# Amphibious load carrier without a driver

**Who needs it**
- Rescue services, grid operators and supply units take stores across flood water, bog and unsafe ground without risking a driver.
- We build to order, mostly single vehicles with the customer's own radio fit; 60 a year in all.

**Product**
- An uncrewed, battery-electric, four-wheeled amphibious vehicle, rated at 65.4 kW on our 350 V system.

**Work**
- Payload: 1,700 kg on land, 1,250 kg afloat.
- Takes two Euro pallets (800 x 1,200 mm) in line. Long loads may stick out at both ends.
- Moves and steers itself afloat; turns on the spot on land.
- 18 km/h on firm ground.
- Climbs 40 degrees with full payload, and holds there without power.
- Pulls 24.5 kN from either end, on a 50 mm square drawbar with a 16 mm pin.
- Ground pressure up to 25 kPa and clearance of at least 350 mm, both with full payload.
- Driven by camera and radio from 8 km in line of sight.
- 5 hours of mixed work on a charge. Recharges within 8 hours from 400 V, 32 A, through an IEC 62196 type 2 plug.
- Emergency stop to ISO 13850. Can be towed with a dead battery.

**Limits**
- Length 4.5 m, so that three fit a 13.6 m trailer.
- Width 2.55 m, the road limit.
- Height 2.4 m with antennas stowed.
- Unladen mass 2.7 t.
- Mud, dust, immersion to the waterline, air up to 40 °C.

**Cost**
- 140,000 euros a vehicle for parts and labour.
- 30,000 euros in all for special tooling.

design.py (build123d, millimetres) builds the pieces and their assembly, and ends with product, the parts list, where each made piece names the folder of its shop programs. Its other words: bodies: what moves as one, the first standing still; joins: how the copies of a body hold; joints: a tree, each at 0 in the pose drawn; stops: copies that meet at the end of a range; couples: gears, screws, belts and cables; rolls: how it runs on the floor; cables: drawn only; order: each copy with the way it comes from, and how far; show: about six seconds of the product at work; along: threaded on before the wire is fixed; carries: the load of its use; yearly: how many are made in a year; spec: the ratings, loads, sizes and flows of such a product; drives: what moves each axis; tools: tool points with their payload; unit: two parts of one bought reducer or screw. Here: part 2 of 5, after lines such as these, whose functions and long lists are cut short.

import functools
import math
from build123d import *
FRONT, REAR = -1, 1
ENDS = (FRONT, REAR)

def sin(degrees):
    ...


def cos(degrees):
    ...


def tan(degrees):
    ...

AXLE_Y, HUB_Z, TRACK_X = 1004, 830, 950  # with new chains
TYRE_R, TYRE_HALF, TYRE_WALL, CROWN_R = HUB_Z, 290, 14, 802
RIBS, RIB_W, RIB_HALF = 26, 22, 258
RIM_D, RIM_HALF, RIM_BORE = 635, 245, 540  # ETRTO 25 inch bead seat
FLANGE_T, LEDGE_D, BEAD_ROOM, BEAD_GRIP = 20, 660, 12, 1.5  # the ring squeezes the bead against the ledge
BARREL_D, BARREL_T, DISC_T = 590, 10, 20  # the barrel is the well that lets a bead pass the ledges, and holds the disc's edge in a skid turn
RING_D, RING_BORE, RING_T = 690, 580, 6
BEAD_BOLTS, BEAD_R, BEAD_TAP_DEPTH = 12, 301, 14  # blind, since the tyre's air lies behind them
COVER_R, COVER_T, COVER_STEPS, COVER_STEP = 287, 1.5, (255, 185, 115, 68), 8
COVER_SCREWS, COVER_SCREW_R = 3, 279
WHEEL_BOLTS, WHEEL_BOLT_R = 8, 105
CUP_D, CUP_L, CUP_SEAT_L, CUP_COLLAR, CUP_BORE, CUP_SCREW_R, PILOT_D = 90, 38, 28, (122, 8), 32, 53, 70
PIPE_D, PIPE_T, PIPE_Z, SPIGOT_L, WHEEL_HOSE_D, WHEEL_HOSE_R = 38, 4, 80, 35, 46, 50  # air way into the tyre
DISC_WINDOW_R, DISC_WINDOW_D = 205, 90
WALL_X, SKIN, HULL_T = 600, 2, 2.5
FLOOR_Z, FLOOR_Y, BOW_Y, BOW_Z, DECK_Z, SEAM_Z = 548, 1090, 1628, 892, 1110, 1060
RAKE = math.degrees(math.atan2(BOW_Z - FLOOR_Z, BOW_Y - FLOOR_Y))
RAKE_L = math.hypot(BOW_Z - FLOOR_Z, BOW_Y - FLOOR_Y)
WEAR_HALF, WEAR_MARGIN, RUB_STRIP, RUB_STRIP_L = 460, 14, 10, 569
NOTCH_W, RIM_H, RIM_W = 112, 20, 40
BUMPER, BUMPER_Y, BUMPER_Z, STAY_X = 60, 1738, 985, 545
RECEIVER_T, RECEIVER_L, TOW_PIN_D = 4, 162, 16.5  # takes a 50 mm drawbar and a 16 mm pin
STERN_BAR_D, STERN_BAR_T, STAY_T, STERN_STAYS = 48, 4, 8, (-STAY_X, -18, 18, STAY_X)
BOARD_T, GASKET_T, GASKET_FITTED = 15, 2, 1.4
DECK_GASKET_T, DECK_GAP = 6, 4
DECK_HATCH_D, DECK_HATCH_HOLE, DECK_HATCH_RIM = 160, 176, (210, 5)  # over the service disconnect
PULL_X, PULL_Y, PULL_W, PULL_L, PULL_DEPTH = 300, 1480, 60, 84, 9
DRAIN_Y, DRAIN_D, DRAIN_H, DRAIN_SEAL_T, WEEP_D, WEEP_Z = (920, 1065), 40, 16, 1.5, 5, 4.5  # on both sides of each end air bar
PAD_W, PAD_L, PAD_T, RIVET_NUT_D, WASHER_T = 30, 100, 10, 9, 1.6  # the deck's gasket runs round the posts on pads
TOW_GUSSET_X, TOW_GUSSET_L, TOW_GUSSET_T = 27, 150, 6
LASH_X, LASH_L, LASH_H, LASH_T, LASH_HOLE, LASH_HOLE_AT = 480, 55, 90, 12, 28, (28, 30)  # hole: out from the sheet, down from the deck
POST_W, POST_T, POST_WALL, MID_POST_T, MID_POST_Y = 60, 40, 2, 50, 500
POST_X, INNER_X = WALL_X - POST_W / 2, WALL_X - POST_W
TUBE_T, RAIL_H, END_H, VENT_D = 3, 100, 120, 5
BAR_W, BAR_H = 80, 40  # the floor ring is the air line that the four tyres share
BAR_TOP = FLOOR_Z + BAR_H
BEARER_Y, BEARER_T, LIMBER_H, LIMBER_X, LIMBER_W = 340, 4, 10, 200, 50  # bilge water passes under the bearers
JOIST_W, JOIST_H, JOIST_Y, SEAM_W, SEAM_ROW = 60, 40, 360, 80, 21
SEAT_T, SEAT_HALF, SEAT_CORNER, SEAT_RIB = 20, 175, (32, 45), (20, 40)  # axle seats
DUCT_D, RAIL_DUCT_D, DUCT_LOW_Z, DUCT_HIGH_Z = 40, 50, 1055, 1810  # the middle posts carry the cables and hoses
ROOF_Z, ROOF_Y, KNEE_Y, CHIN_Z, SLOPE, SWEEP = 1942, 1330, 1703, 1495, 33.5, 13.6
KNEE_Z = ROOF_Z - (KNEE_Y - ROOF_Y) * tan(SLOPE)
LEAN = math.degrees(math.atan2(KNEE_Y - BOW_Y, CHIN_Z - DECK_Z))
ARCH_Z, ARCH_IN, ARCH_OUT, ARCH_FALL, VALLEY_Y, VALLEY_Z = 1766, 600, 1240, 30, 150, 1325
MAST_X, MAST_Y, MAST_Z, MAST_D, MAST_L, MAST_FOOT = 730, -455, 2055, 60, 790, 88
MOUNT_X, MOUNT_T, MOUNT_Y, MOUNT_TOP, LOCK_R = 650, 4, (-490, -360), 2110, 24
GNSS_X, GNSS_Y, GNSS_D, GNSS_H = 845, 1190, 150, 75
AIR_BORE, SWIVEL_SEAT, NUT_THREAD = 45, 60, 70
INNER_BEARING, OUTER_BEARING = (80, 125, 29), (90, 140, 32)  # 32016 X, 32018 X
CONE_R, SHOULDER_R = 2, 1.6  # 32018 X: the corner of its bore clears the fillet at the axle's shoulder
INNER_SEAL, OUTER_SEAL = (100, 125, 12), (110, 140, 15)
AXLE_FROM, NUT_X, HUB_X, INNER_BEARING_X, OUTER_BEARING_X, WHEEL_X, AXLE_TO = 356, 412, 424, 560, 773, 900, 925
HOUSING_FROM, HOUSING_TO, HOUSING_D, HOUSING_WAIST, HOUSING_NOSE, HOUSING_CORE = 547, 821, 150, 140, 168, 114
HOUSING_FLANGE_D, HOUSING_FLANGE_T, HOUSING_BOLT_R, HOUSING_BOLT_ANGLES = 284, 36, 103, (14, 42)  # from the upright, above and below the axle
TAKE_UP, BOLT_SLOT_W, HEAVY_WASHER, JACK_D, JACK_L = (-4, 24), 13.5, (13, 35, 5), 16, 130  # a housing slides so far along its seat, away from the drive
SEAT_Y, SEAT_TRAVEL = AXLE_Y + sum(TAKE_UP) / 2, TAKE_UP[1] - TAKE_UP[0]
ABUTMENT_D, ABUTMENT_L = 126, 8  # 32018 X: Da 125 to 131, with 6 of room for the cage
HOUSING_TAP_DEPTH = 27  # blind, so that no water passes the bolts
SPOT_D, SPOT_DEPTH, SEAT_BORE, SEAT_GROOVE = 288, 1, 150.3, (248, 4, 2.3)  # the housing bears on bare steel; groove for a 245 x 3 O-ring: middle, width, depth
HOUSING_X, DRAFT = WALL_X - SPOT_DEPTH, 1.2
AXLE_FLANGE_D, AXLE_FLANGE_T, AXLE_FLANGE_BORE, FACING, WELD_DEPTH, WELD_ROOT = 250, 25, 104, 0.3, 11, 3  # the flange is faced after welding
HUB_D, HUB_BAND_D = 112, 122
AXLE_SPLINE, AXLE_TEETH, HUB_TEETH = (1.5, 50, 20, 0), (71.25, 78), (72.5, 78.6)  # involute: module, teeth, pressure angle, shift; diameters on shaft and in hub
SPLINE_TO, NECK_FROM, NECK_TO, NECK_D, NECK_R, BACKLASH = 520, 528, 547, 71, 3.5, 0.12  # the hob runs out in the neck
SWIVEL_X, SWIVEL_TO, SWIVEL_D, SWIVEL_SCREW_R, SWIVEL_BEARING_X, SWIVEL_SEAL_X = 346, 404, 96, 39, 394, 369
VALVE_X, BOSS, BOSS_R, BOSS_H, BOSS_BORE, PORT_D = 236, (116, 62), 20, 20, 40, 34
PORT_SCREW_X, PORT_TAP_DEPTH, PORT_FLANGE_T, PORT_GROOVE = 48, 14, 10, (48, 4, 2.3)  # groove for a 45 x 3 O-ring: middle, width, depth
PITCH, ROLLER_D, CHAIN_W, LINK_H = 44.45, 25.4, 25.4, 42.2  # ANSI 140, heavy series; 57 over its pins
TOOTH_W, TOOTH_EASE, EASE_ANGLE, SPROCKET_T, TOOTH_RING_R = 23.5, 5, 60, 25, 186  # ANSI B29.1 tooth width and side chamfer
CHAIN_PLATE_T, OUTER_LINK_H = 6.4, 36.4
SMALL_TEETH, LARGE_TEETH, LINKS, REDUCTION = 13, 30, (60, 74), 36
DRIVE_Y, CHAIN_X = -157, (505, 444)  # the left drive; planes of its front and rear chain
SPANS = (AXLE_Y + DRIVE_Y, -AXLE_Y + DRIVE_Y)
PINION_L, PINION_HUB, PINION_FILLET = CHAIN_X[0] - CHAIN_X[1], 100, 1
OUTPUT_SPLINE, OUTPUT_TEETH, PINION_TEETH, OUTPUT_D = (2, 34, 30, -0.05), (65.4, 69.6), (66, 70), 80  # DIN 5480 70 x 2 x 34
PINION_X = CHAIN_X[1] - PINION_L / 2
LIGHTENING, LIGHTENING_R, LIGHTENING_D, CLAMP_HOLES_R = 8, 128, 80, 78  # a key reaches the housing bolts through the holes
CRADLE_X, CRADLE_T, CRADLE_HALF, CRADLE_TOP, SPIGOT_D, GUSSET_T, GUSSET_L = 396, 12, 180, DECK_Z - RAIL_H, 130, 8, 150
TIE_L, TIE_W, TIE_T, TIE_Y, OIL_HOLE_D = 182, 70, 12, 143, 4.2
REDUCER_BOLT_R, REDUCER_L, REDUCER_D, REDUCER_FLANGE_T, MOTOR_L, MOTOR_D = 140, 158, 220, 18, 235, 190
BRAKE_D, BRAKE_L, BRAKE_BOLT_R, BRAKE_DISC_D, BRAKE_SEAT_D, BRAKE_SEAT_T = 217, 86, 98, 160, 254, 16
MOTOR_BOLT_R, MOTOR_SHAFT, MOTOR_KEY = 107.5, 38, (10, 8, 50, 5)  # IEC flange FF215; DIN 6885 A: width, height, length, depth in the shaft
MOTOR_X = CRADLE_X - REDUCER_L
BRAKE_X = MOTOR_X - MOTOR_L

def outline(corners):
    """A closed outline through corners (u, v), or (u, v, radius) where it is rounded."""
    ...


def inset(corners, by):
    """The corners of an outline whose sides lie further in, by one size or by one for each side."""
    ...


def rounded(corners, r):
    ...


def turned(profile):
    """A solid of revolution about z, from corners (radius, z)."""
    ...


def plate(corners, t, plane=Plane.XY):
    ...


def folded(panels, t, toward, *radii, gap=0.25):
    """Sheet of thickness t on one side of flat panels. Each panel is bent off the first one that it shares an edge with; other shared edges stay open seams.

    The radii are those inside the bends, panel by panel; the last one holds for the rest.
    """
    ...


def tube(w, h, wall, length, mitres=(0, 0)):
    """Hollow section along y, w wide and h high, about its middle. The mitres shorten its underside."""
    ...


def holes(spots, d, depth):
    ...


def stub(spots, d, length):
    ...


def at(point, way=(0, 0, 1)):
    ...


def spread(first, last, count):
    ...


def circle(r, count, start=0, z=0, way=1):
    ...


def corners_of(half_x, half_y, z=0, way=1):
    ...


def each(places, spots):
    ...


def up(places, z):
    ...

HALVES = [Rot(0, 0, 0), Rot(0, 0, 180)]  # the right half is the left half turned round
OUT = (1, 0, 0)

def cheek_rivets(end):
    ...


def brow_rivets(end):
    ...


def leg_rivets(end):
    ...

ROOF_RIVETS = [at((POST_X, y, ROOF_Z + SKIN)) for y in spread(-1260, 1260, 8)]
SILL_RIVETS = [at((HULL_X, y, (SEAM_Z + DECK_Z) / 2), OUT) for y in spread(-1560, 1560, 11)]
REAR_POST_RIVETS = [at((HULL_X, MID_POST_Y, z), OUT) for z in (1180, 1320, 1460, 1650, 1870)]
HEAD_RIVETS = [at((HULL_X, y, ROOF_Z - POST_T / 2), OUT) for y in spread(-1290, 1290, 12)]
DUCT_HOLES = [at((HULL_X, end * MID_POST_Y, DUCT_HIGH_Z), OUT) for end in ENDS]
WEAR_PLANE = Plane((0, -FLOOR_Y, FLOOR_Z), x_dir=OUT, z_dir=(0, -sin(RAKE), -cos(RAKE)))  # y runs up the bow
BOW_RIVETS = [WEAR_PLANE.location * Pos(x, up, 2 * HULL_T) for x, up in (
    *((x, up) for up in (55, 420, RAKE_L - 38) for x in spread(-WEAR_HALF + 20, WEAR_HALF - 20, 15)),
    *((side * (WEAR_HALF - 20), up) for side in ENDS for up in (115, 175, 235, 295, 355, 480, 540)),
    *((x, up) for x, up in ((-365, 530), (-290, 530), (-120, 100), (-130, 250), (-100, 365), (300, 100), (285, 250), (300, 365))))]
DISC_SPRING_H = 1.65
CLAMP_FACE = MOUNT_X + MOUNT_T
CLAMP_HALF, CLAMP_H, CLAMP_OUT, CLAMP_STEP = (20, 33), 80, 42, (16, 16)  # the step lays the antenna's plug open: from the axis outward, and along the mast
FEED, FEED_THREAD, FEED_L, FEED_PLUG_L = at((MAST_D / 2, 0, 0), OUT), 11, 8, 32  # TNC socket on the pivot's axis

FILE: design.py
def make_antenna_clamp():
    with BuildPart() as part:
        face_x = CLAMP_FACE - MAST_X
        add(plate([(face_x, -22), (-40, -22, 12), (-30, -CLAMP_H / 2, 12), (CLAMP_OUT, -CLAMP_H / 2, 25), (CLAMP_OUT, CLAMP_H / 2, 25), (-30, CLAMP_H / 2, 12), (-40, 22, 12), (face_x, 22)][::-1],
                  sum(CLAMP_HALF) - 3, Plane.XY.offset(3 - CLAMP_HALF[0])))
        Hole(MAST_D / 2 + 0.1)
        holes([at((face_x, 0, 0), OUT)], 12, 26)
        holes([at((face_x, 0, LOCK_R), OUT)], 8, 22)
        with Locations((CLAMP_STEP[0], 0, CLAMP_STEP[1])):
            Box(CLAMP_OUT, 2 * CLAMP_H, sum(CLAMP_HALF), align=(Align.MIN, Align.CENTER, Align.MAX), mode=Mode.SUBTRACT)
        holes([at((0, -CLAMP_H / 2, 8), (0, 1, 0))], 8, 12)
    return part.part


def make_pivot_spring():
    """Pressed by three quarters of its travel; it holds the antenna while the lock screw is slack."""
    return turned([(6.1, DISC_SPRING_H - 1.5), (12.5, 0), (12.5, 1.5), (6.1, DISC_SPRING_H)])


def make_antenna():
    """It is fed through a socket in its sleeve, so that folding only twists the coax."""
    with BuildPart() as part:
        add(turned([(0, -MAST_FOOT + 40), (MAST_D / 2, -MAST_FOOT + 40), (MAST_D / 2, MAST_L, 12), (0, MAST_L)]))
        stub([FEED * Pos(0, 0, -2)], FEED_THREAD, FEED_L + 2)
    return part.part


def make_antenna_plug():
    r = FEED_THREAD / 2
    return turned([(r, 1), (7.5, 1), (7.5, 24), (4.5, 26), (4.5, FEED_PLUG_L), (0, FEED_PLUG_L), (0, FEED_L), (r, FEED_L)])


def make_antenna_base():
    """Its three outlets are for whips, and are not in use."""
    with BuildPart() as part:
        add(turned([(0, -MAST_FOOT), (35, -MAST_FOOT, 3), (35, -MAST_FOOT + 40), (0, -MAST_FOOT + 40)]))
        holes([Pos(0, y, -MAST_FOOT) for y in (-19, 0, 19)], 14, 8)
    return part.part


def make_satellite_antenna():
    with BuildPart() as part:
        add(turned([(0, -14), (7, -14), (7, 0), (50, 0), (50, 30), (GNSS_D / 2, 30), (GNSS_D / 2, GNSS_H - 8, 14), (30, GNSS_H, 100), (0, GNSS_H)]))
        holes(circle(35, 3, 90), 5, 12)
    return part.part


# ---- Hull: steel sheet, welded to the frame
DRAINS = [at((0, end * y, FLOOR_Z)) for end in ENDS for y in DRAIN_Y]
BILGE_OUTLET, OUTLET_THREAD, OUTLET_L = at((1000, 800, ARCH_Z)), 27, 55  # in the left rear arch, 740 above the waterline at 4 t
AXLES, SEATS = ([half * Plane((0, end * y, HUB_Z), x_dir=(0, 0, 1), z_dir=OUT).location for half in HALVES for end in ENDS] for y in (AXLE_Y, SEAT_Y))  # z along the axle, x up
TO_DRIVE = 2 * ENDS  # the way along each axle's y in which its drive lies
HOUSING_BOLTS = [(i * HOUSING_BOLT_R * cos(angle), j * HOUSING_BOLT_R * sin(angle)) for i in ENDS for j in ENDS for angle in HOUSING_BOLT_ANGLES]
HOUSING_SCREWS = [at((x, y, WALL_X - SEAT_T), (0, 0, -1)) for x, y in HOUSING_BOLTS]


def long_hole(width):
    """Long enough for the travel of a bearing housing."""
    with BuildSketch() as sketch:
        SlotCenterToCenter(SEAT_TRAVEL, width, rotation=90)
    return sketch.sketch


def make_hull_bottom():
    with BuildPart() as part:
        with BuildSketch(Plane.XY.offset(FLOOR_Z)):
            Rectangle(2 * WALL_X, 2 * FLOOR_Y)
        extrude(amount=-HULL_T)
        holes(DRAINS, 17, 5)
    return part.part


def hull_end(end):
    with BuildPart() as part:
        rows = [(FLOOR_Y, FLOOR_Z), (BOW_Y, BOW_Z), (BOW_Y, DECK_Z)]
        add(folded([[(-WALL_X, end * y, z), (WALL_X, end * y, z), (WALL_X, end * v, w), (-WALL_X, end * v, w)] for (y, z), (v, w) in zip(rows, rows[1:])], HULL_T, (0, end, -1), 4))
        with Locations((0, end * BOW_Y, DECK_Z)):  # hand hold under the deck
            Box(NOTCH_W, 10, 2 * RIM_H, mode=Mode.SUBTRACT)
        if end == FRONT:
            holes(BOW_RIVETS, 5.2, 8)
    return part.part


def make_bow():
    return hull_end(FRONT)


def make_stern():
    return hull_end(REAR)


def make_bow_plate():
    with BuildPart() as part:
        add(plate(rounded([(-WEAR_HALF, 25), (WEAR_HALF, 25), (WEAR_HALF, RAKE_L - WEAR_MARGIN), (-WEAR_HALF, RAKE_L - WEAR_MARGIN)], 4), HULL_T, WEAR_PLANE.offset(HULL_T)))
        holes(BOW_RIVETS, 5.2, 8)
    return part.part


def make_hull_side():
    with BuildPart() as part:
        half = [(FLOOR_Y, FLOOR_Z), (BOW_Y, BOW_Z), (BOW_Y, SEAM_Z)]
        add(plate(inset([*half, *((-y, z) for y, z in half[::-1])], [-HULL_T, -HULL_T, 0, -HULL_T, -HULL_T, -HULL_T]), SKIN, Plane.YZ.offset(WALL_X)))
        with BuildSketch(*up(SEATS[:2], WALL_X)):  # welded tight to the axle seats all round
            add(long_hole(SPOT_D + 12))
        extrude(amount=SKIN, mode=Mode.SUBTRACT)
    return part.part


def make_drain_boss():
    """With its plug out, the cross hole empties the floor."""
    with BuildPart() as part:
        add(turned([(8, 0), (DRAIN_D / 2, 0), (DRAIN_D / 2, DRAIN_H - 1), (DRAIN_D / 2 - 1, DRAIN_H), (8, DRAIN_H)]))
        holes([at((0, 0, WEEP_Z), OUT)], WEEP_D, DRAIN_D)
    return part.part


def make_drain_seal():
    return ring(16.7, 24, DRAIN_SEAL_T)


def make_rub_strip():
    with BuildPart() as part:
        Box(RUB_STRIP, RUB_STRIP_L, RUB_STRIP)
    return part.part


# ---- Frame: sawn hollow sections, each along its own y
ACROSS = Rot(0, 0, 90)
RAIL_PLACE = Pos(POST_X, 0, DECK_Z - RAIL_H / 2)
TOP_RAIL_PLACE = Pos(POST_X, 0, ROOF_Z - POST_T / 2)
POST_L = ROOF_Z - POST_T - DECK_Z
POST_PLACE = Pos(POST_X, MID_POST_Y, DECK_Z + POST_L / 2) * Rot(90, 0, 0)
BOW_FRAME = inset([(0, ROOF_Z), (ROOF_Y, ROOF_Z), (KNEE_Y, KNEE_Z), (KNEE_Y, CHIN_Z), (BOW_Y, DECK_Z), (0, DECK_Z)], [POST_T / 2] * 4 + [0, 0])  # centre line of a side frame
DECK_TOP = DECK_Z + DECK_GAP + BOARD_T
MIDDLE_RAIL_Y, END_RAIL_Y = (-250, 0, 250), (430, 620, 920, 1220, 1520)
RAIL_SCREWS = [at((POST_X, y, DECK_TOP)) for y in (*MIDDLE_RAIL_Y, *END_RAIL_Y, *(-y for y in END_RAIL_Y))]
SEAM_ROWS = [[at((x, JOIST_Y + row * SEAM_ROW, DECK_TOP)) for x in spread(-440, 440, 5)] for row in ENDS]  # of the middle board and of the end board
SEAM_PLACE = Pos(0, JOIST_Y, DECK_Z - JOIST_H / 2) * ACROSS
RIM_SCREWS = [at((x, BOW_Y - RIM_W / 2, DECK_TOP)) for x in (-480, -110, 110, 480)]


def member(k, end):
    """Length and place of the k-th slanted member of the left side frame."""
    (y, z), (v, w) = BOW_FRAME[k], BOW_FRAME[k + 1]
    return math.hypot(v - y, w - z), Pos(POST_X, 0, 0) * HALVES[end == FRONT] * Pos(0, (y + v) / 2, (z + w) / 2) * Rot(math.degrees(math.atan2(w - z, v - y)), 0, 0)


def within(place, spots):
    return [place.inverse() * spot for spot in spots]


MITRES = ((SLOPE / 2, SLOPE / 2), (SLOPE / 2, (90 - SLOPE) / 2), ((90 - SLOPE) / 2, LEAN / 2), (LEAN / 2, -LEAN))  # top rail, brow, cheek, leg


def make_top_rail():
    with BuildPart() as part:
        add(tube(POST_W, POST_T, POST_WALL, 2 * BOW_FRAME[1][0], MITRES[0]))
        holes(within(TOP_RAIL_PLACE, ROOF_RIVETS + HEAD_RIVETS), 4.2, 8)
    return part.part


def make_brow():
    with BuildPart() as part:
        length, place = member(1, REAR)
        add(tube(POST_W, POST_T, POST_WALL, length, MITRES[1]))
        holes(within(place, brow_rivets(REAR)), 4.2, 8)
    return part.part


def make_cheek():
    with BuildPart() as part:
        length, place = member(2, REAR)
        add(tube(POST_W, POST_T, POST_WALL, length, MITRES[2]))
        holes(within(place, cheek_rivets(REAR)), 4.2, 8)
    return part.part


def make_leg():
    with BuildPart() as part:
        length, place = member(3, REAR)
        add(tube(POST_W, POST_T, POST_WALL, length, MITRES[3]))
        holes(within(place, leg_rivets(REAR)), 4.2, 8)
    return part.part


def make_middle_post():
    with BuildPart() as part:
        add(tube(POST_W, MID_POST_T, POST_WALL, POST_L))
        holes(within(POST_PLACE, REAR_POST_RIVETS), 4.2, 8)
        holes(within(POST_PLACE, DUCT_HOLES[1:]), DUCT_D, 8)
    return part.part


RAIL_DUCTS = [at((INNER_X, end * MID_POST_Y, DUCT_LOW_Z), (-1, 0, 0)) for end in ENDS]
POST_DUCTS = [Pos(POST_X, end * MID_POST_Y, DECK_Z) for end in ENDS]


def make_deck_rail():
    with BuildPart() as part:
        add(tube(POST_W, RAIL_H, TUBE_T, 2 * BOW_Y))
        holes(within(RAIL_PLACE, SILL_RIVETS), 4.2, 8)
        holes(within(RAIL_PLACE, RAIL_DUCTS), RAIL_DUCT_D, 8)
        holes(within(RAIL_PLACE, POST_DUCTS), DUCT_D, 8)
        holes(within(RAIL_PLACE, RAIL_SCREWS), RIVET_NUT_D, BOARD_T + DECK_GAP + 8)
    return part.part


def make_deck_pad():
    with BuildPart() as part:
        Box(PAD_W, PAD_L, PAD_T)
    return part.part


def make_rivet_nut():
    """Closed at its end. Its tall head stops the deck board when the gasket is squeezed by a third."""
    r = RIVET_NUT_D / 2 + 0.02
    return turned([(3, DECK_GAP), (6.5, DECK_GAP), (6.5, 0), (r, 0), (r, -17), (r - 1, -18), (0, -18), (0, -16), (3, -16)])


def make_deck_spacer():
    return ring(6.4, 13, DECK_GAP)


def vented(w, h, length):
    """A cross member that is welded shut at both ends, with a vent hole underneath."""
    with BuildPart() as part:
        add(tube(w, h, TUBE_T, length))
        holes([Pos(0, 0, -h / 2)], VENT_D, 5)
    return part.part


def make_joist():
    return vented(JOIST_W, JOIST_H, 2 * INNER_X)


def make_seam_joist():
    """Two deck boards meet on it, each with a row of screws."""
    with BuildPart() as part:
        add(tube(SEAM_W, JOIST_H, TUBE_T, 2 * INNER_X))
        holes(within(SEAM_PLACE, SEAM_ROWS[0] + SEAM_ROWS[1]), RIVET_NUT_D, BOARD_T + DECK_GAP + 8)
    return part.part


def make_end_member():
    return vented(RIM_W, END_H, 2 * INNER_X)


def make_deck_rim():
    """Flat bar on the end member, notched for a hand to lift the deck board."""
    with BuildPart() as part:
        y, back = BOW_Y, BOW_Y - RIM_W
        add(plate([(-INNER_X, back), (INNER_X, back), (INNER_X, y), (NOTCH_W / 2, y), (NOTCH_W / 2, y - 22, 6), (-NOTCH_W / 2, y - 22, 6), (-NOTCH_W / 2, y), (-INNER_X, y)], RIM_H, Plane.XY.offset(DECK_Z - RIM_H)))
        holes(RIM_SCREWS, 6, 50)
    return part.part


PUMP_PLACE = Pos(20, 95, FLOOR_Z)
PUMP_TAB_T, PUMP_TAB_Z = 4, BAR_H + DECK_GAP
PUMP_SCREWS = [at((x, -72, PUMP_TAB_Z + PUMP_TAB_T)) for x in (-22, 22)]
BEARER_L, BEARER_H = 2 * (WALL_X - BAR_W), BAR_H - LIMBER_H
BEARERS = [Pos(0, y, BAR_TOP - BEARER_H / 2) * ACROSS for y in (-BEARER_Y, 0, BEARER_Y)]
BEARER_HOLES = within(BEARERS[1], each([PUMP_PLACE], PUMP_SCREWS))
AIR_PORTS = [at((-BAR_H / 2, y, 0), (-1, 0, 0)) for y in (-VALVE_X, 0, VALVE_X)]
TOW_PIN = at((BUMPER / 2, RECEIVER_L / 2 - 60, 0), OUT)


def make_floor_bearer():
    """Its holes vent it in welding, and closed rivet nuts then seal them. The middle one takes the bilge pump."""
    with BuildPart() as part:
        add(tube(BAR_W, BEARER_H, BEARER_T, BEARER_L))
        holes(BEARER_HOLES, RIVET_NUT_D, 16)
    return part.part


def make_bearer_pad():
    with BuildPart() as part:
        Box(LIMBER_W, BAR_W, LIMBER_H)
    return part.part


def air_bar(length):
    """Mitred in plan: it lies on its side, with its local x upright."""
    return tube(BAR_H, BAR_W, TUBE_T, length, (45, 45))


def make_side_air_bar():
    return air_bar(2 * AXLE_Y)


def make_end_air_bar():
    with BuildPart() as part:
        add(air_bar(2 * WALL_X - BAR_W))
        holes(AIR_PORTS, PORT_D + 2, 6)
    return part.part


PORT_SCREWS = [at((side * PORT_SCREW_X, 0, PORT_FLANGE_T)) for side in ENDS]


def make_air_boss():
    """Lies along the bar, so that its two screws clock the valve. Their holes are blind, since the ring's air lies under it."""
    with BuildPart() as part:
        with BuildSketch():
            RectangleRounded(*BOSS, BOSS_R)
            Circle(BOSS_BORE / 2, mode=Mode.SUBTRACT)
        extrude(amount=-BOSS_H)
        holes(PORT_SCREWS, 8, PORT_FLANGE_T + PORT_TAP_DEPTH)
    return part.part


SEAT_LOW, SEAT_HIGH = BAR_TOP - HUB_Z, DECK_Z - RAIL_H - HUB_Z
SEAT_CORNERS = [(x, side * y) for side in ENDS for x, y in ((SEAT_LOW, SEAT_HALF - SEAT_CORNER[1]), (SEAT_LOW + SEAT_CORNER[0], SEAT_HALF), (SEAT_HIGH, SEAT_HALF))[::-side]]
SEAT_JIG_HOLES = corners_of(SEAT_HIGH - 30, 90, WALL_X)  # hold it on the mill; the hull side covers them
RIB_Y, RIB_X = SEAT_HALF - SEAT_RIB[0] / 2, WALL_X - SEAT_T - SEAT_RIB[1] / 2
JACK_TAP = at((0, SEAT_RIB[0] / 2, 0), (0, 1, 0))


def make_axle_seat():
    """A plate between floor ring and deck rail, on which a bearing housing slides to tension its chain. Drawn in the axle's frame.

    It is finished as a loose piece. Opposite seats are bolted to the flanges of one mandrel while they are welded in, which holds them flat, parallel and in line.
    """
    with BuildPart() as part:
        add(plate(SEAT_CORNERS, SEAT_T, Plane.XY.offset(WALL_X - SEAT_T)))
        with BuildSketch(Plane.XY.offset(WALL_X)):
            add(long_hole(SPOT_D))
        extrude(amount=-SPOT_DEPTH, mode=Mode.SUBTRACT)
        with BuildSketch(Plane.XY.offset(WALL_X)):
            add(long_hole(SEAT_BORE))
            with Locations(*HOUSING_BOLTS):
                add(long_hole(BOLT_SLOT_W))
        extrude(amount=-SEAT_T, mode=Mode.SUBTRACT)
        middle, width, depth = SEAT_GROOVE
        with Locations((0, 0, HOUSING_X - depth)):
            add(ring(middle - width, middle + width, depth), mode=Mode.SUBTRACT)
        holes(SEAT_JIG_HOLES, 6.5, SEAT_T)
    return part.part


def rib(foot):
    with BuildPart() as part:
        with Locations((foot, 0, 0)):
            Box(SEAT_HIGH - foot, *SEAT_RIB, align=(Align.MIN, Align.CENTER, Align.CENTER))
    return part.part


def make_seat_rib():
    return rib(SEAT_LOW + SEAT_CORNER[0])


def make_jack_rib():
    """On the side of the drive. Its screw pushes the bearing housing along the seat, and then backs it against the pull of the chain."""
    with BuildPart() as part:
        add(rib(SEAT_LOW))
        holes([JACK_TAP], JACK_D, SEAT_RIB[0])
    return part.part


def make_housing_washer():
    return ring(*HEAVY_WASHER)


def make_tow_gusset():
    """Behind a tow receiver; it leads the pull into the end member and the rake."""
    top, on_rake = DECK_Z - RIM_H - END_H, lambda back: (BOW_Y - back, BOW_Z - back * tan(RAKE))
    return plate([(BOW_Y, top), (BOW_Y - RIM_W, top), on_rake(TOW_GUSSET_L), on_rake(8), (BOW_Y, BOW_Z + 8)], TOW_GUSSET_T, Plane.YZ.offset(-TOW_GUSSET_T / 2))


def make_lashing_eye():
    """Stands on bow or stern, where the end member and the deck rim back the sheet."""
    with BuildPart() as part:
        root, (out, down) = BOW_Y + HULL_T, LASH_HOLE_AT
        add(plate([(root, DECK_Z - LASH_H), (root + LASH_L, DECK_Z - LASH_L, 15), (root + LASH_L, DECK_Z, 25), (root, DECK_Z)], LASH_T, Plane.YZ.offset(-LASH_T / 2)))
        holes([at((LASH_T / 2, root + out, DECK_Z - down), OUT)], LASH_HOLE, LASH_T)
    return part.part


def make_bumper():
    return vented(BUMPER, BUMPER, 2 * WALL_X - 2 * TUBE_T)


def make_bumper_cap():
    return plate(rounded([(i * BUMPER / 2, j * BUMPER / 2) for i, j in ((-1, -1), (1, -1), (1, 1), (-1, 1))], 2 * TUBE_T), TUBE_T)


STAY_L = BUMPER_Y - BUMPER / 2 - BOW_Y - HULL_T


def make_bumper_stay():
    return vented(BUMPER, BUMPER, STAY_L)


def make_tow_receiver():
    with BuildPart() as part:
        add(tube(BUMPER, BUMPER, RECEIVER_T, RECEIVER_L))
        holes([TOW_PIN], TOW_PIN_D, BUMPER + 1)
    return part.part


STERN_BAR_HALF, STERN_BAR_VENT = WALL_X - TUBE_T, at((-STERN_BAR_D / 2, 0, 100), (-1, 0, 0))


def make_stern_bar():
    with BuildPart() as part:
        with BuildSketch():
            Circle(STERN_BAR_D / 2)
            Circle(STERN_BAR_D / 2 - STERN_BAR_T, mode=Mode.SUBTRACT)
        extrude(amount=STERN_BAR_HALF, both=True)
        holes([STERN_BAR_VENT], VENT_D, 6)
    return part.part


def make_stern_bar_cap():
    with BuildPart() as part:
        with BuildSketch():
            Circle(STERN_BAR_D / 2)
        extrude(amount=TUBE_T)
    return part.part

def make_stern_stay():
    with BuildPart() as part:
        root = BOW_Y + HULL_T - BUMPER_Y
        add(plate([(root, -BUMPER / 2 - 8), (38, -BUMPER / 2 - 8, 30), (38, 38, 30), (root, 70)], STAY_T, Plane.XY.offset(-STAY_T / 2)))
        Hole(STERN_BAR_D / 2 + 0.15)
    return part.part


# ---- Deck: non-slip plywood on foam gaskets
PULL_PLACES = [Pos(side * PULL_X, PULL_Y, DECK_TOP) for side in ENDS]
END_BOARD_SCREWS = [at((side * POST_X, y, DECK_TOP)) for side in ENDS for y in END_RAIL_Y] + RIM_SCREWS + SEAM_ROWS[1]
MIDDLE_BOARD_SCREWS = each(HALVES, RAIL_SCREWS[:len(MIDDLE_RAIL_Y)] + SEAM_ROWS[0])


def deck_corners(middle):
    edge, inner, post = WALL_X - 2, INNER_X - 12, MID_POST_T / 2 + 5
    if middle:
        return [(i * edge, j * (JOIST_Y - 1)) for i, j in ((-1, -1), (1, -1), (1, 1), (-1, 1))]
    half = [(edge, JOIST_Y + 1), (edge, MID_POST_Y - post), (inner, MID_POST_Y - post, 7), (inner, MID_POST_Y + post, 7), (edge, MID_POST_Y + post),
            (edge, BOW_Y - POST_T - 6), (inner, BOW_Y - POST_T - 6, 7), (inner, BOW_Y)]
    return half + [(-c[0], *c[1:]) for c in half[::-1]]


def make_end_deck():
    with BuildPart() as part:
        add(plate(deck_corners(False), -BOARD_T, Plane.XY.offset(DECK_TOP)))
        holes(END_BOARD_SCREWS, 7, 20)
        with BuildSketch(*PULL_PLACES):
            RectangleRounded(PULL_W + 1, PULL_L + 1, 10)
        extrude(amount=-PULL_DEPTH, mode=Mode.SUBTRACT)
    return part.part


DISCONNECT_AT = (-125, 1330)
DECK_HATCH = Pos(*DISCONNECT_AT, DECK_TOP)


def make_hatch_deck():
    """The rear board."""
    with BuildPart() as part:
        add(make_end_deck())
        with Locations(DECK_HATCH):
            CounterBoreHole(DECK_HATCH_HOLE / 2, DECK_HATCH_RIM[0] / 2 + 0.5, DECK_HATCH_RIM[1])
    return part.part


def make_hatch_ring():
    r, neck, (rim, t) = DECK_HATCH_D / 2, DECK_HATCH_HOLE / 2 - 0.5, DECK_HATCH_RIM
    return turned([(r, 0), (rim / 2, 0), (rim / 2, -t), (neck, -t), (neck, -BOARD_T - 5), (r - 4, -BOARD_T - 5), (r - 4, -BOARD_T - 1), (r, -BOARD_T - 1)])


def make_hatch_lid():
    """It is unscrewed by hand, by the bar between its two finger wells."""
    with BuildPart() as part:
        r = DECK_HATCH_D / 2
        add(turned([(0, 0), (r, 0), (r, -BOARD_T - 1), (0, -BOARD_T - 1)]))
        with BuildSketch():
            Circle(45)
            Rectangle(DECK_HATCH_D, 14, mode=Mode.SUBTRACT)
        extrude(amount=-12, mode=Mode.SUBTRACT)
    return part.part


def make_middle_deck():
    with BuildPart() as part:
        add(plate(deck_corners(True), -BOARD_T, Plane.XY.offset(DECK_TOP)))
        holes(MIDDLE_BOARD_SCREWS, 7, 20)
    return part.part


def deck_gasket(middle):
    with BuildPart() as part:
        near, far = (-JOIST_Y + SEAM_W / 2, JOIST_Y - SEAM_W / 2) if middle else (JOIST_Y + SEAM_W / 2, BOW_Y - RIM_W)
        with BuildSketch(Plane.XY.offset(DECK_Z + DECK_GAP)):
            add(outline(deck_corners(middle)))
            with Locations((0, (near + far) / 2)):
                RectangleRounded(2 * (INNER_X - PAD_W), far - near - 10, 10, mode=Mode.SUBTRACT)
        extrude(amount=-DECK_GASKET_T)
        holes(MIDDLE_BOARD_SCREWS if middle else END_BOARD_SCREWS, 14, 30)
    return part.part


def make_end_deck_gasket():
    return deck_gasket(False)


def make_middle_deck_gasket():
    return deck_gasket(True)


def make_deck_pull():
    with BuildPart() as part:
        with BuildSketch():
            RectangleRounded(PULL_W, PULL_L, 9.5)
        extrude(amount=-PULL_DEPTH)
        with BuildSketch():
            RectangleRounded(PULL_W - 12, PULL_L - 36, 8)
            Rectangle(PULL_W, 7, mode=Mode.SUBTRACT)
        extrude(amount=2 - PULL_DEPTH, mode=Mode.SUBTRACT)
    return part.part


# ---- Wheels, about z, with the middle of the tyre at z = 0 and z pointing outboard
WHEELS = [axle * Pos(0, 0, TRACK_X) for axle in AXLES]
DISC_Z = WHEEL_X - TRACK_X
BEAD_SCREWS = circle(BEAD_R, BEAD_BOLTS, 15, RIM_HALF + RING_T)
COVER_SPOTS = circle(COVER_SCREW_R, COVER_SCREWS, 0, RIM_HALF + COVER_T)
WHEEL_SCREWS = circle(WHEEL_BOLT_R, WHEEL_BOLTS, 180 / WHEEL_BOLTS, DISC_Z + DISC_T)
BARREL_HALF = RIM_HALF - FLANGE_T
PIPE_FROM, PIPE_TO, HOSE_END = BARREL_D / 2 - 52, BARREL_D / 2 + 3, BARREL_D / 2 - 17
PIPE_HOLE, CUP_SCREWS = at((BARREL_D / 2, 0, PIPE_Z), OUT), circle(CUP_SCREW_R, 4, 45, DISC_Z + DISC_T + CUP_COLLAR[1])
WHEEL_HOSE_CLAMPS = [at((0, 0, DISC_Z + CUP_L + 10)), Plane((HOSE_END - 20, 0, PIPE_Z), x_dir=(0, 1, 0), z_dir=OUT).location]


def carcass(less=0):
    """The whole section of the tyre, from bead to bead over the crown, as (radius, z, corner)."""
    corners = [(RIM_D / 2 - BEAD_GRIP, RIM_HALF), (352, RIM_HALF, 20), (470, TYRE_HALF + 1, 300), (705, TYRE_HALF - 2, 110), (782, 212, 110), (CROWN_R + 4, 0, 1500)]
    moved = inset(corners + [(c[0], -c[1], *c[2:]) for c in corners[-2::-1]], [less] * 10 + [0])
    return [(*c[:2], c[2] + (less if k in (1, 9) else -less)) if len(c) > 2 else c for k, c in enumerate(moved)]


def make_tyre():
    with BuildPart() as part:
        add(turned(carcass()))  # round, without the flat that it takes on the ground
        with BuildSketch(Plane.XZ):  # a paddle rib; its ends run down the shoulders
            add(outline([(680, -TYRE_HALF + 9), (803, -RIB_HALF, 8), (TYRE_R + 7, 0, 850), (803, RIB_HALF, 8), (680, TYRE_HALF - 9)]))
        rib = extrude(amount=RIB_W / 2, both=True, mode=Mode.PRIVATE)
        with PolarLocations(0, RIBS):
            add(rib)
        add(turned(carcass(TYRE_WALL)), mode=Mode.SUBTRACT)
    return part.part


def make_rim_barrel():
    with BuildPart() as part:
        with BuildSketch():
            Circle(BARREL_D / 2)
            Circle(BARREL_D / 2 - BARREL_T, mode=Mode.SUBTRACT)
        extrude(amount=BARREL_HALF, both=True)
        holes([PIPE_HOLE], PIPE_D + 0.3, 2 * BARREL_T)
    return part.part


def make_rim_flange():
    with BuildPart() as part:
        ledge = RIM_HALF - BEAD_ROOM
        add(turned([(RIM_BORE / 2, BARREL_HALF), (LEDGE_D / 2, BARREL_HALF), (LEDGE_D / 2, ledge), (RIM_D / 2, ledge), (RIM_D / 2, RIM_HALF), (RIM_BORE / 2, RIM_HALF)]))
        holes(BEAD_SCREWS, 8, RING_T + BEAD_TAP_DEPTH)
        holes(COVER_SPOTS, 5, 30)
    return part.part


def make_wheel_disc():
    with BuildPart() as part:
        with BuildSketch(Plane.XY.offset(DISC_Z)):
            Circle(BARREL_D / 2 - BARREL_T - 0.2)
            Circle(CUP_D / 2 + 0.15, mode=Mode.SUBTRACT)
            with PolarLocations(DISC_WINDOW_R, WHEEL_BOLTS):
                Circle(DISC_WINDOW_D / 2, mode=Mode.SUBTRACT)
        extrude(amount=DISC_T)
        holes(WHEEL_SCREWS, 17.5, DISC_T)
        holes(CUP_SCREWS, 6, CUP_COLLAR[1] + DISC_T)
    return part.part


def cup_line():
    """The outside of the hub cup from the axle's side, as (radius, z)."""
    r, collar, back, spigot, end = CUP_D / 2, CUP_COLLAR[0] / 2, DISC_T + CUP_COLLAR[1], PIPE_D / 2, CUP_L + SPIGOT_L
    return [(r - 1, 0), (r, 1), (r, DISC_T), (collar, DISC_T), (collar, back), (r, back), (r, CUP_L - 2), (r - 2, CUP_L), (spigot, CUP_L), (spigot, end - 3), (spigot - 1.5, end)]


def cup_bore():
    seat = PILOT_D / 2
    return [(seat + 1, 0), (seat, 2), (seat, CUP_SEAT_L), (CUP_BORE / 2, CUP_SEAT_L), (CUP_BORE / 2, CUP_L + SPIGOT_L)]


def make_hub_cup():
    """Centres the wheel on the axle, and leads the air from its bore to the hose. It is screwed into the finished wheel, so that no weld draws its seat."""
    with BuildPart() as part:
        add(turned(cup_line() + cup_bore()[::-1]))
        holes(up(CUP_SCREWS, -DISC_Z), 6.6, CUP_COLLAR[1])
    return part.part


def make_air_pipe():
    """A spigot on the rim barrel alone."""
    with BuildPart() as part:
        with BuildSketch(Plane((PIPE_FROM, 0, PIPE_Z), z_dir=OUT)):
            Circle(PIPE_D / 2)
            Circle(PIPE_D / 2 - PIPE_T, mode=Mode.SUBTRACT)
        extrude(amount=PIPE_TO - PIPE_FROM)
    return part.part


def elbow(start, corner, end, radius, bore, outside):
    """A hose that runs up z from start to corner, and on along x to end. It grips its spigots."""
    with BuildPart() as part:
        with BuildLine(Plane.XZ):
            FilletPolyline((0, start), (0, corner), (end, corner), radius=radius)
        with BuildSketch(Plane.XY.offset(start)):
            Circle(outside / 2)
            Circle(bore / 2 - 0.2, mode=Mode.SUBTRACT)
        sweep()
    return part.part


def hose_clip(d, band_t, worm_length, worm_height):
    """A 12 mm band, drawn a little into its hose. The worm and its housing are one block."""
    with BuildPart() as part:
        bore = d - 0.4
        add(ring(bore, bore + 2 * band_t, 12))
        with Locations((0, (bore + worm_height) / 2 + band_t - 0.1, 6)):
            Box(worm_length, worm_height, 11)
    return part.part


def make_wheel_hose():
    """Follows the flexing of the disc, so that no load passes from hub to rim through the air way."""
    return elbow(DISC_Z + CUP_L + 3, PIPE_Z, HOSE_END, WHEEL_HOSE_R, PIPE_D, WHEEL_HOSE_D)


def make_wheel_hose_clamp():
    return hose_clip(WHEEL_HOSE_D, 0.6, 14, 5.5)


def make_bead_ring():
    with BuildPart() as part:
        with BuildSketch(Plane.XY.offset(RIM_HALF)):
            Circle(RING_D / 2)
            Circle(RING_BORE / 2, mode=Mode.SUBTRACT)
        extrude(amount=RING_T)
        holes(BEAD_SCREWS, 9, 10)
    return part.part


def cover_line():
    """The outer face of the wheel cover from the middle to the rim, as (radius, z): it steps down toward the middle."""
    line = [(0, 0)]
    for k, r in enumerate(COVER_STEPS[::-1]):
        line += [(r - COVER_STEP / 2, k * COVER_STEP), (r + COVER_STEP / 2, (k + 1) * COVER_STEP)]
    return line + [(COVER_R, line[-1][1])]


COVER_PLACE = Pos(0, 0, RIM_HALF + COVER_T - len(COVER_STEPS) * COVER_STEP)


def make_wheel_cover():
    with BuildPart() as part:
        line = cover_line()
        under = [(r + (COVER_T * tan(22.5) if 0 < r < COVER_R else 0), z - COVER_T) for r, z in line]
        add(turned(line + under[::-1]))
        holes(within(COVER_PLACE, COVER_SPOTS), 5.5, 5)
    return part.part


def spline_flanks(module, teeth, angle, shift, low, high, backlash=0):
    """Each flank of an involute spline between two diameters, as three points. A tooth of the shaft points along +x."""
    pitch, thickness = module * teeth / 2, module * (math.pi / 2 + 2 * shift * tan(angle)) - backlash
    involute = lambda r: math.tan(roll := math.acos(pitch * cos(angle) / r)) - roll
    half = lambda r: math.degrees(thickness / 2 / pitch + involute(pitch) - involute(r))
    return [[Vector(r).rotate(Axis.Z, 360 * k / teeth + side * half(r)) for r in spread(low / 2, high / 2, 3)[::-side]] for k in range(teeth) for side in ENDS]


def spline(*sizes):
    flanks = spline_flanks(*sizes)
    with BuildSketch() as sketch:
        with BuildLine():
            for last, flank in zip(flanks[-1:] + flanks, flanks):
                Line(last[2], flank[0])
                ThreePointArc(*flank)
        make_face()
    return sketch.sketch


def spline_shaft(form, root, tip, start, stop):
    with BuildSketch(Plane.XY.offset(start)) as gaps:
        Circle(tip)
        add(spline(*form, root, tip + 0.4, BACKLASH), mode=Mode.SUBTRACT)
    extrude(gaps.sketch, stop - start, mode=Mode.SUBTRACT)


def spline_bore(form, bore, root):
    extrude(spline(*form, bore - 0.4, root), 200, both=True, mode=Mode.SUBTRACT)


def make_axle():
    with BuildPart() as part:
        add(turned([(AIR_BORE / 2, AXLE_FROM), *axle_line(), (AIR_BORE / 2, AXLE_TO)]))
        spline_shaft(AXLE_SPLINE, *AXLE_TEETH, RELIEF_TO, NECK_FROM)
    return part.part


PRESS, NIP, SLIDE = 0.01, 0.015, 0.02  # on the radius: seats of inner rings, seats of outer rings, hubs
KEY_PLAY, KEY_ROOM = 0.05, 0.4
THREAD_FROM, THREAD_TO, RELIEF_TO, RELIEF_D = NUT_X - 2, HUB_X + 1, HUB_X + 6, NUT_THREAD - 3
PILOT_GROOVE, PILOT_GROOVE_D = (WHEEL_X + 10, WHEEL_X + 14), 65.2  # for a 65 x 3 O-ring


def axle_line(grooves=True):
    """The outside of the axle from its inboard end, as (radius, z)."""
    swivel, inner, outer, pilot = SWIVEL_SEAT / 2, INNER_BEARING[0] / 2, OUTER_BEARING[0] / 2, PILOT_D / 2 - 0.05
    shoulder, seal, flange, thread = OUTER_BEARING_X + OUTER_BEARING[2], OUTER_SEAL[0] / 2, AXLE_FLANGE_BORE / 2 - SLIDE, NUT_THREAD / 2
    relief = [(thread, THREAD_TO), (RELIEF_D / 2, THREAD_TO), (RELIEF_D / 2, RELIEF_TO)] if grooves else [(thread, RELIEF_TO)]
    tip, neck = AXLE_TEETH[1] / 2, [(NECK_D / 2, NECK_FROM), (NECK_D / 2, NECK_TO, NECK_R)] * grooves
    groove = [(pilot, PILOT_GROOVE[0]), *((PILOT_GROOVE_D / 2, z) for z in PILOT_GROOVE), (pilot, PILOT_GROOVE[1])] * grooves
    return [(swivel - 1, AXLE_FROM), (swivel + PRESS, AXLE_FROM + 3), (swivel + PRESS, SWIVEL_TO), (swivel + 3, SWIVEL_TO), (swivel + 3, THREAD_FROM), (thread - 1.5, THREAD_FROM), (thread, THREAD_FROM + 1.5),
            *relief, (tip - 1.5, RELIEF_TO), (tip, RELIEF_TO + 1.5), (tip, SPLINE_TO), *neck, (tip, NECK_TO), (inner - SLIDE, NECK_TO + 1),
            (inner - SLIDE, INNER_BEARING_X - 2), (inner + PRESS, INNER_BEARING_X), (inner + PRESS, INNER_BEARING_X + 35),
            (outer - 1, INNER_BEARING_X + 75), (outer - 1, OUTER_BEARING_X - 3), (outer + PRESS, OUTER_BEARING_X), (outer + PRESS, shoulder, SHOULDER_R), (seal - 1, shoulder), (seal, shoulder + 2),
            (seal, WHEEL_X - WELD_DEPTH - WELD_ROOT), (flange, WHEEL_X - WELD_DEPTH - WELD_ROOT), (flange, WHEEL_X), (pilot, WHEEL_X), *groove, (pilot, AXLE_TO - 3), (pilot - 1, AXLE_TO)]


def flange_bore():
    """From the wheel's side, as (radius, z): a weld groove on each side of a root face that stops on the axle's shoulder."""
    bore, shoulder, root, back = AXLE_FLANGE_BORE / 2, OUTER_SEAL[0] / 2, -WELD_DEPTH - WELD_ROOT, FACING - AXLE_FLANGE_T
    return [(bore + WELD_DEPTH, 0), (bore, -WELD_DEPTH), (bore, root), (shoulder, root), (shoulder + root - back, back)]


def make_axle_flange():
    """Welded right through from both sides and dressed; axle and flange are then hardened, tempered and ground as one. The welds are not drawn."""
    with BuildPart() as part:
        add(turned([*flange_bore(), (AXLE_FLANGE_D / 2, FACING - AXLE_FLANGE_T), (AXLE_FLANGE_D / 2, 0)]))
        holes(circle(WHEEL_BOLT_R, WHEEL_BOLTS, 180 / WHEEL_BOLTS), 16, AXLE_FLANGE_T)
    return part.part


HOUSING_TAPS = [at((x, y, HOUSING_X), (0, 0, -1)) for x, y in HOUSING_BOLTS]


def housing_line():
    """The outside of the bearing housing from its inboard end, as (radius, z)."""
    flange, back = HOUSING_FLANGE_D / 2, HOUSING_X + HOUSING_FLANGE_T
    return [(HOUSING_D / 2 - 1, HOUSING_FROM), (HOUSING_D / 2, HOUSING_FROM + 1), (HOUSING_D / 2, HOUSING_X), (flange, HOUSING_X), (flange, back), (HOUSING_WAIST / 2 + 20, back),
            (HOUSING_WAIST / 2, back + 14, 20), (HOUSING_WAIST / 2, OUTER_BEARING_X - 35, 20), (HOUSING_NOSE / 2, OUTER_BEARING_X - 10, 20), (HOUSING_NOSE / 2, HOUSING_TO)]


def abutment():
    """The shoulder behind the outer cup, which leaves room for the cage."""
    return [(ABUTMENT_D / 2, OUTER_BEARING_X), (ABUTMENT_D / 2, OUTER_BEARING_X - ABUTMENT_L), (HOUSING_CORE / 2, OUTER_BEARING_X - ABUTMENT_L - 10)]


def drafted(r, near, far):
    """A disc whose two faces fall away from the parting of the mould, at x = 0."""
    rise = r * tan(DRAFT)
    with BuildPart() as part:
        add(plate([(-r - 1, near), (0, near - rise), (r + 1, near), (r + 1, far), (0, far + rise), (-r - 1, far)], 2 * r + 2, Plane.XZ.offset(-r - 1)))
        Cylinder(r, 2 * far + 100, mode=Mode.INTERSECT)
    return part.part


def make_bearing_housing():
    with BuildPart() as part:
        add(drafted(HOUSING_FLANGE_D / 2, HOUSING_X + 5, HOUSING_X + HOUSING_FLANGE_T + 0.1))
        Hole(HOUSING_WAIST / 2, HOUSING_TO)
        inner, outer, core, shoulder = INNER_BEARING[1] / 2 - NIP, OUTER_BEARING[1] / 2 - NIP, HOUSING_CORE / 2, INNER_BEARING_X + INNER_BEARING[2]
        add(turned([*housing_line(), (outer + 1, HOUSING_TO), (outer, HOUSING_TO - 1), (outer, OUTER_BEARING_X), *abutment(), (core, shoulder), (inner, shoulder),
                    (inner, HOUSING_FROM + 1), (inner + 1, HOUSING_FROM)]))
        holes(HOUSING_TAPS, 12, HOUSING_TAP_DEPTH)
    return part.part


def ring(bore, outside, width):
    return turned([(bore / 2, 0), (outside / 2, 0), (outside / 2, width), (bore / 2, width)])


def bearing_cone(bore, outside, width, corner=0):
    race = (bore + outside) / 4
    return turned([(bore / 2, 0, corner), (race + 3, 0), (race + 3 - 6 * (width - 1) / width, width - 1), (bore / 2, width - 1)])


def bearing_cup(bore, outside, width):
    race = (bore + outside) / 4 + 0.04
    return turned([(race + 3 - 6 * 6 / width, 6), (outside / 2, 6), (outside / 2, width), (race - 3, width)])


def make_inner_cone():
    return bearing_cone(*INNER_BEARING)


def make_inner_cup():
    return bearing_cup(*INNER_BEARING)


def make_outer_cone():
    return bearing_cone(*OUTER_BEARING, CONE_R)


def make_outer_cup():
    return bearing_cup(*OUTER_BEARING)


def make_inner_seal():
    return ring(*INNER_SEAL)


def make_outer_seal():
    return ring(*OUTER_SEAL)


def make_lock_nut():
    with BuildPart() as part:
        add(ring(NUT_THREAD, 92, HUB_X - NUT_X))
        with PolarLocations(46, 4):
            Box(7, 8, 40, mode=Mode.SUBTRACT)
    return part.part


def make_motor_key():
    """Along z, with its underside on x = 0."""
    with BuildPart() as part:
        width, height, length, _ = MOTOR_KEY
        with BuildSketch(Plane((0, 0, 0), x_dir=(0, 0, 1), z_dir=OUT)):
            SlotOverall(length, width)
        extrude(amount=height)
    return part.part


def keyway(bore, width, height, length, depth):
    """Cuts the hub's keyway right through."""
    Box(bore / 2 + height - depth + KEY_ROOM, width + KEY_PLAY, 2000, align=(Align.MIN, Align.CENTER, Align.CENTER), mode=Mode.SUBTRACT)


def key_seat(shaft, z, width, height, length, depth):
    with BuildSketch(Plane((shaft / 2 - depth, 0, z), x_dir=(0, 0, 1), z_dir=OUT)) as seat:
        SlotOverall(length, width)
    extrude(seat.sketch, 2 * depth, mode=Mode.SUBTRACT)


HUB_L = INNER_BEARING_X - HUB_X
HUB_BAND = (CHAIN_X[1] + SPROCKET_T - TOOTH_W / 2 - HUB_X, CHAIN_X[0] - TOOTH_W / 2 - HUB_X)  # a sprocket stops on its one side or its other
HUB_LINE = [(HUB_D / 2 - 1, 0), (HUB_D / 2, 1), (HUB_D / 2, HUB_BAND[0]), *((HUB_BAND_D / 2, z) for z in HUB_BAND), (HUB_D / 2, HUB_BAND[1]),
            (HUB_D / 2, HUB_L - 16), (INNER_SEAL[0] / 2, HUB_L - 16), (INNER_SEAL[0] / 2, HUB_L - 3), (INNER_SEAL[0] / 2 - 1, HUB_L)]


def hub_bore():
    """From the outboard end, as (radius, z): a pilot on the bearing's seat, then the spline's bore."""
    pilot, bore, step = INNER_BEARING[0] / 2, HUB_TEETH[0] / 2, NECK_FROM - HUB_X
    return [(pilot + 1, HUB_L), (pilot, HUB_L - 1), (pilot, step), (bore + 1, step), (bore, step - 1), (bore, 3), (bore + 1, 0)]


def make_sprocket_hub():
    with BuildPart() as part:
        add(turned(HUB_LINE + hub_bore()))
        spline_bore(AXLE_SPLINE, *HUB_TEETH)
    return part.part


def pitch_radius(teeth):
    return PITCH / 2 / sin(180 / teeth)


def tip_radius(teeth):
    return pitch_radius(teeth) + 0.38 * ROLLER_D


def tooth_line(teeth, over=0):
    """The flanks of the teeth with their side chamfers, as (radius, z), carried on over the tips."""
    tip, half, slope = tip_radius(teeth), TOOTH_W / 2, tan(EASE_ANGLE)
    side = [(tip - TOOTH_EASE * slope, -half), (tip + over, TOOTH_EASE + over / slope - half)]
    return side + [(r, -z) for r, z in side[::-1]]


def tooth_gap(teeth):
    """One gap about +x, from tip to tip: three arcs, each as (start, middle, end)."""
    r, seat = pitch_radius(teeth), ROLLER_D / 2 + 0.2
    tip, side = tip_radius(teeth), 180 / teeth
    root, end = Vector(r) + polar(seat, 120), polar(tip, side - math.degrees(2.2 / tip))
    flank = Edge.make_tangent_arc(root, polar(1, 30), end) @ 0.5
    flip = lambda p: Vector(p.X, -p.Y)
    return [(flip(end), flip(flank), flip(root)), (flip(root), Vector(r - seat), root), (root, flank, end)]


def toothed(teeth):
    with BuildSketch() as sketch:
        with BuildLine():
            arcs = [[p.rotate(Axis.Z, 360 * k / teeth) for p in arc] for k in range(teeth) for arc in tooth_gap(teeth)]
            for k, arc in enumerate(arcs):
                ThreePointArc(*arc)
                if k % 3 == 0:
                    Line(arcs[k - 1][2], arc[0])
        make_face()
    return sketch.sketch


def make_axle_sprocket():
    with BuildPart() as part:
        with BuildSketch():
            add(toothed(LARGE_TEETH))
            Circle(HUB_D / 2 + 0.15, mode=Mode.SUBTRACT)
            with PolarLocations(LIGHTENING_R, LIGHTENING):
                Circle(LIGHTENING_D / 2, mode=Mode.SUBTRACT)
        extrude(amount=SPROCKET_T, both=True)
        half, top = TOOTH_W / 2, SPROCKET_T - TOOTH_W / 2
        add(turned([(0, -half), *tooth_line(LARGE_TEETH, 0.5), (TOOTH_RING_R, half), (TOOTH_RING_R, top), (0, top)]), mode=Mode.INTERSECT)
        holes(circle(CLAMP_HOLES_R, 4, 22.5), 6.5, TOOTH_W)
    return part.part


def pinion_line(teeth, length):
    """The turned outside of a small sprocket, as (radius, z)."""
    hub, half = PINION_HUB / 2, length / 2
    return [(hub - 1, -half), (hub, 1 - half), (hub, -TOOTH_W / 2, PINION_FILLET), *tooth_line(teeth, 0.5), (hub, TOOTH_W / 2, PINION_FILLET), (hub, half - 1), (hub - 1, half)]


def make_drive_sprocket():
    with BuildPart() as part:
        bore, half = PINION_TEETH[0] / 2, PINION_L / 2
        add(turned([*pinion_line(SMALL_TEETH, PINION_L), (bore, half), (bore, 3 - half), (bore + 1, -half)]))
        extrude(toothed(SMALL_TEETH), PINION_L, both=True, mode=Mode.INTERSECT)
        spline_bore(OUTPUT_SPLINE, *PINION_TEETH)
    return part.part


def make_end_washer():
    return ring(17, 85, 8)


def polar(radius, angle):
    return Vector(radius * cos(angle), radius * sin(angle))


@functools.cache
def rollers(k):
    """Where the rollers of a chain lie, with the drive sprocket at the origin and x up; and how far the axle's sprocket is turned."""
    axle, way, small, large = Vector(0, abs(SPANS[k])), math.copysign(1, SPANS[k]), pitch_radius(SMALL_TEETH), pitch_radius(LARGE_TEETH)
    lean = math.degrees(math.asin((large - small) / axle.Y))
    wrap, first = LARGE_TEETH * (180 + 2 * lean) / 360, SMALL_TEETH * lean / 360
    strand = (LINKS[k] - wrap - SMALL_TEETH * (180 - 2 * lean) / 360) / 2
    on_axle = lambda links: axle + polar(large, (links - strand) * 360 / LARGE_TEETH - lean)
    on_drive = lambda links: polar(small, (links - LINKS[k]) * 360 / SMALL_TEETH - lean)

    def roller(links):
        if links < strand:
            return on_drive(LINKS[k]) + (on_axle(strand) - on_drive(LINKS[k])) * (links / strand)
        if links < strand + wrap:
            return on_axle(links)
        if links < 2 * strand + wrap:
            return on_axle(strand + wrap) + (on_drive(2 * strand + wrap) - on_axle(strand + wrap)) * ((links - strand - wrap) / strand)
        return on_drive(links)

    return [Vector(p.X, way * p.Y) for p in (roller(first + n) for n in range(LINKS[k]))], way * ((first - strand) % 1 * 360 / LARGE_TEETH - lean)


def chain(k):
    """Sized on fatigue: it may carry 56.9 kN. One wheel that takes all the peak torque of its side pulls 55.2 kN, and the lower one on 40 degrees at 4 t 47.5 kN."""
    span, points, r = SPANS[k], rollers(k)[0], LINK_H / 2
    wheels = ((Vector(), SMALL_TEETH), (Vector(0, span), LARGE_TEETH))
    links = list(zip(points, points[1:] + points[:1]))
    across = [(b - a).normalized().cross(Vector(0, 0, math.copysign(1, span))) for a, b in links]
    edges = [[tuple(p)[:2] for k, (a, b) in enumerate(links) for p in (a + (across[k - 1] + across[k]).normalized() * (side * r), (a + b) / 2 + across[k] * (side * (r - 3)))] for side in ENDS]
    inner, outer = sorted((outline(edge) for edge in edges), key=lambda face: face.area)
    clear = lambda p: all((p - centre).length > pitch_radius(teeth) + ROLLER_D for centre, teeth in wheels)
    band = Solid.extrude(Face(outer.outer_wire(), [inner.outer_wire()]), (0, 0, CHAIN_PLATE_T))  # inner plates
    with BuildPart() as link:  # outer plate
        with BuildSketch():
            SlotCenterToCenter(PITCH, OUTER_LINK_H)
        extrude(amount=CHAIN_PLATE_T)
    sides = [Pos(0, 0, z) * band for z in (CHAIN_W / 2, -CHAIN_W / 2 - CHAIN_PLATE_T)]
    plates = [Plane((a + b) / 2 + Vector(0, 0, z), x_dir=b - a).location * link.part for a, b in links[::2] for z in (CHAIN_W / 2 + CHAIN_PLATE_T, -CHAIN_W / 2 - 2 * CHAIN_PLATE_T)]
    bushes = [Solid.make_cylinder(ROLLER_D / 2, CHAIN_W, Plane(p - Vector(0, 0, CHAIN_W / 2))) for p in points if clear(p)]  # those between the teeth are left out
    return sides[0].fuse(sides[1], *plates, *bushes, glue=True)


def make_short_chain():
    return chain(0)


def make_long_chain():
    return chain(1)


# ---- Drives: motor, brake and reducer on one axis
DRIVES = [half * Plane((0, DRIVE_Y, HUB_Z), x_dir=(0, 0, 1), z_dir=OUT).location for half in HALVES]  # z along the shaft, x up
REDUCER_SCREWS = circle(REDUCER_BOLT_R, 8, 0, CRADLE_X - REDUCER_FLANGE_T, -1)[1:]
MOTOR_SCREWS = circle(MOTOR_BOLT_R, 4, 45, MOTOR_X - 14, -1)
BRAKE_SCREWS = circle(BRAKE_BOLT_R, 6, 30, BRAKE_X - BRAKE_L, -1)
OUTPUT_END, MOTOR_KEYS_X = PINION_X + 2 * PINION_L - 1, (MOTOR_X + 32, BRAKE_X - 32)
MOTOR_PLUGS = {"power": at((145, -18, BRAKE_X + 100), (0, 0, -1)), "resolver": at((145, 20, BRAKE_X + 100), (0, 0, -1)), "in": at((0, 93, BRAKE_X + 70), (0, 1, 0)), "out": at((0, 93, MOTOR_X - 45), (0, 1, 0))}
REDUCER_PLUGS = {line: at((0, side * (REDUCER_D / 2 - 2), CRADLE_X - 73), (0, side, 0)) for line, side in (("in", 1), ("out", -1))}
BRAKE_PLUG = at((BRAKE_D / 2 - 2, 0, BRAKE_X - 45), OUT)
BRAKE_PORTS = {line: Rot(0, 0, turn) * BRAKE_PLUG for line, turn in (("in", 50), ("link", -50))}  # of its release cylinder; the last one bleeds the line
TIE_X = CRADLE_X + CRADLE_T + TIE_L / 2
OIL_HOLES = [Pos(x - TIE_X, 0, TIE_T / 2) for x in CHAIN_X]


def make_cradle():
    """The reducer drops into its slot with the sprockets already on."""
    with BuildPart() as part:
        low, top, r = BAR_TOP - HUB_Z, CRADLE_TOP - HUB_Z, SPIGOT_D / 2 + 0.25
        add(plate([(low, -CRADLE_HALF), (top, -CRADLE_HALF, 6), (top, -r, 8), (-r, -r, r), (-r, r, r), (top, r, 8), (top, CRADLE_HALF, 6), (low, CRADLE_HALF)], CRADLE_T, Plane.XY.offset(CRADLE_X)))
        holes(REDUCER_SCREWS, 12, 30)
    return part.part


def make_cradle_gusset():
    return plate([(0, 0), (300, 0), (300, 20), (20, GUSSET_L), (0, GUSSET_L)], GUSSET_T, Plane.XY.offset(-GUSSET_T / 2))


def make_cradle_tie():
    """Holds the top of the cradle against the pull of the chains, and the oiler's tube above an upper strand."""
    with BuildPart() as part:
        Box(TIE_L, TIE_W, TIE_T)
        holes(OIL_HOLES, OIL_HOLE_D, TIE_T)
    return part.part
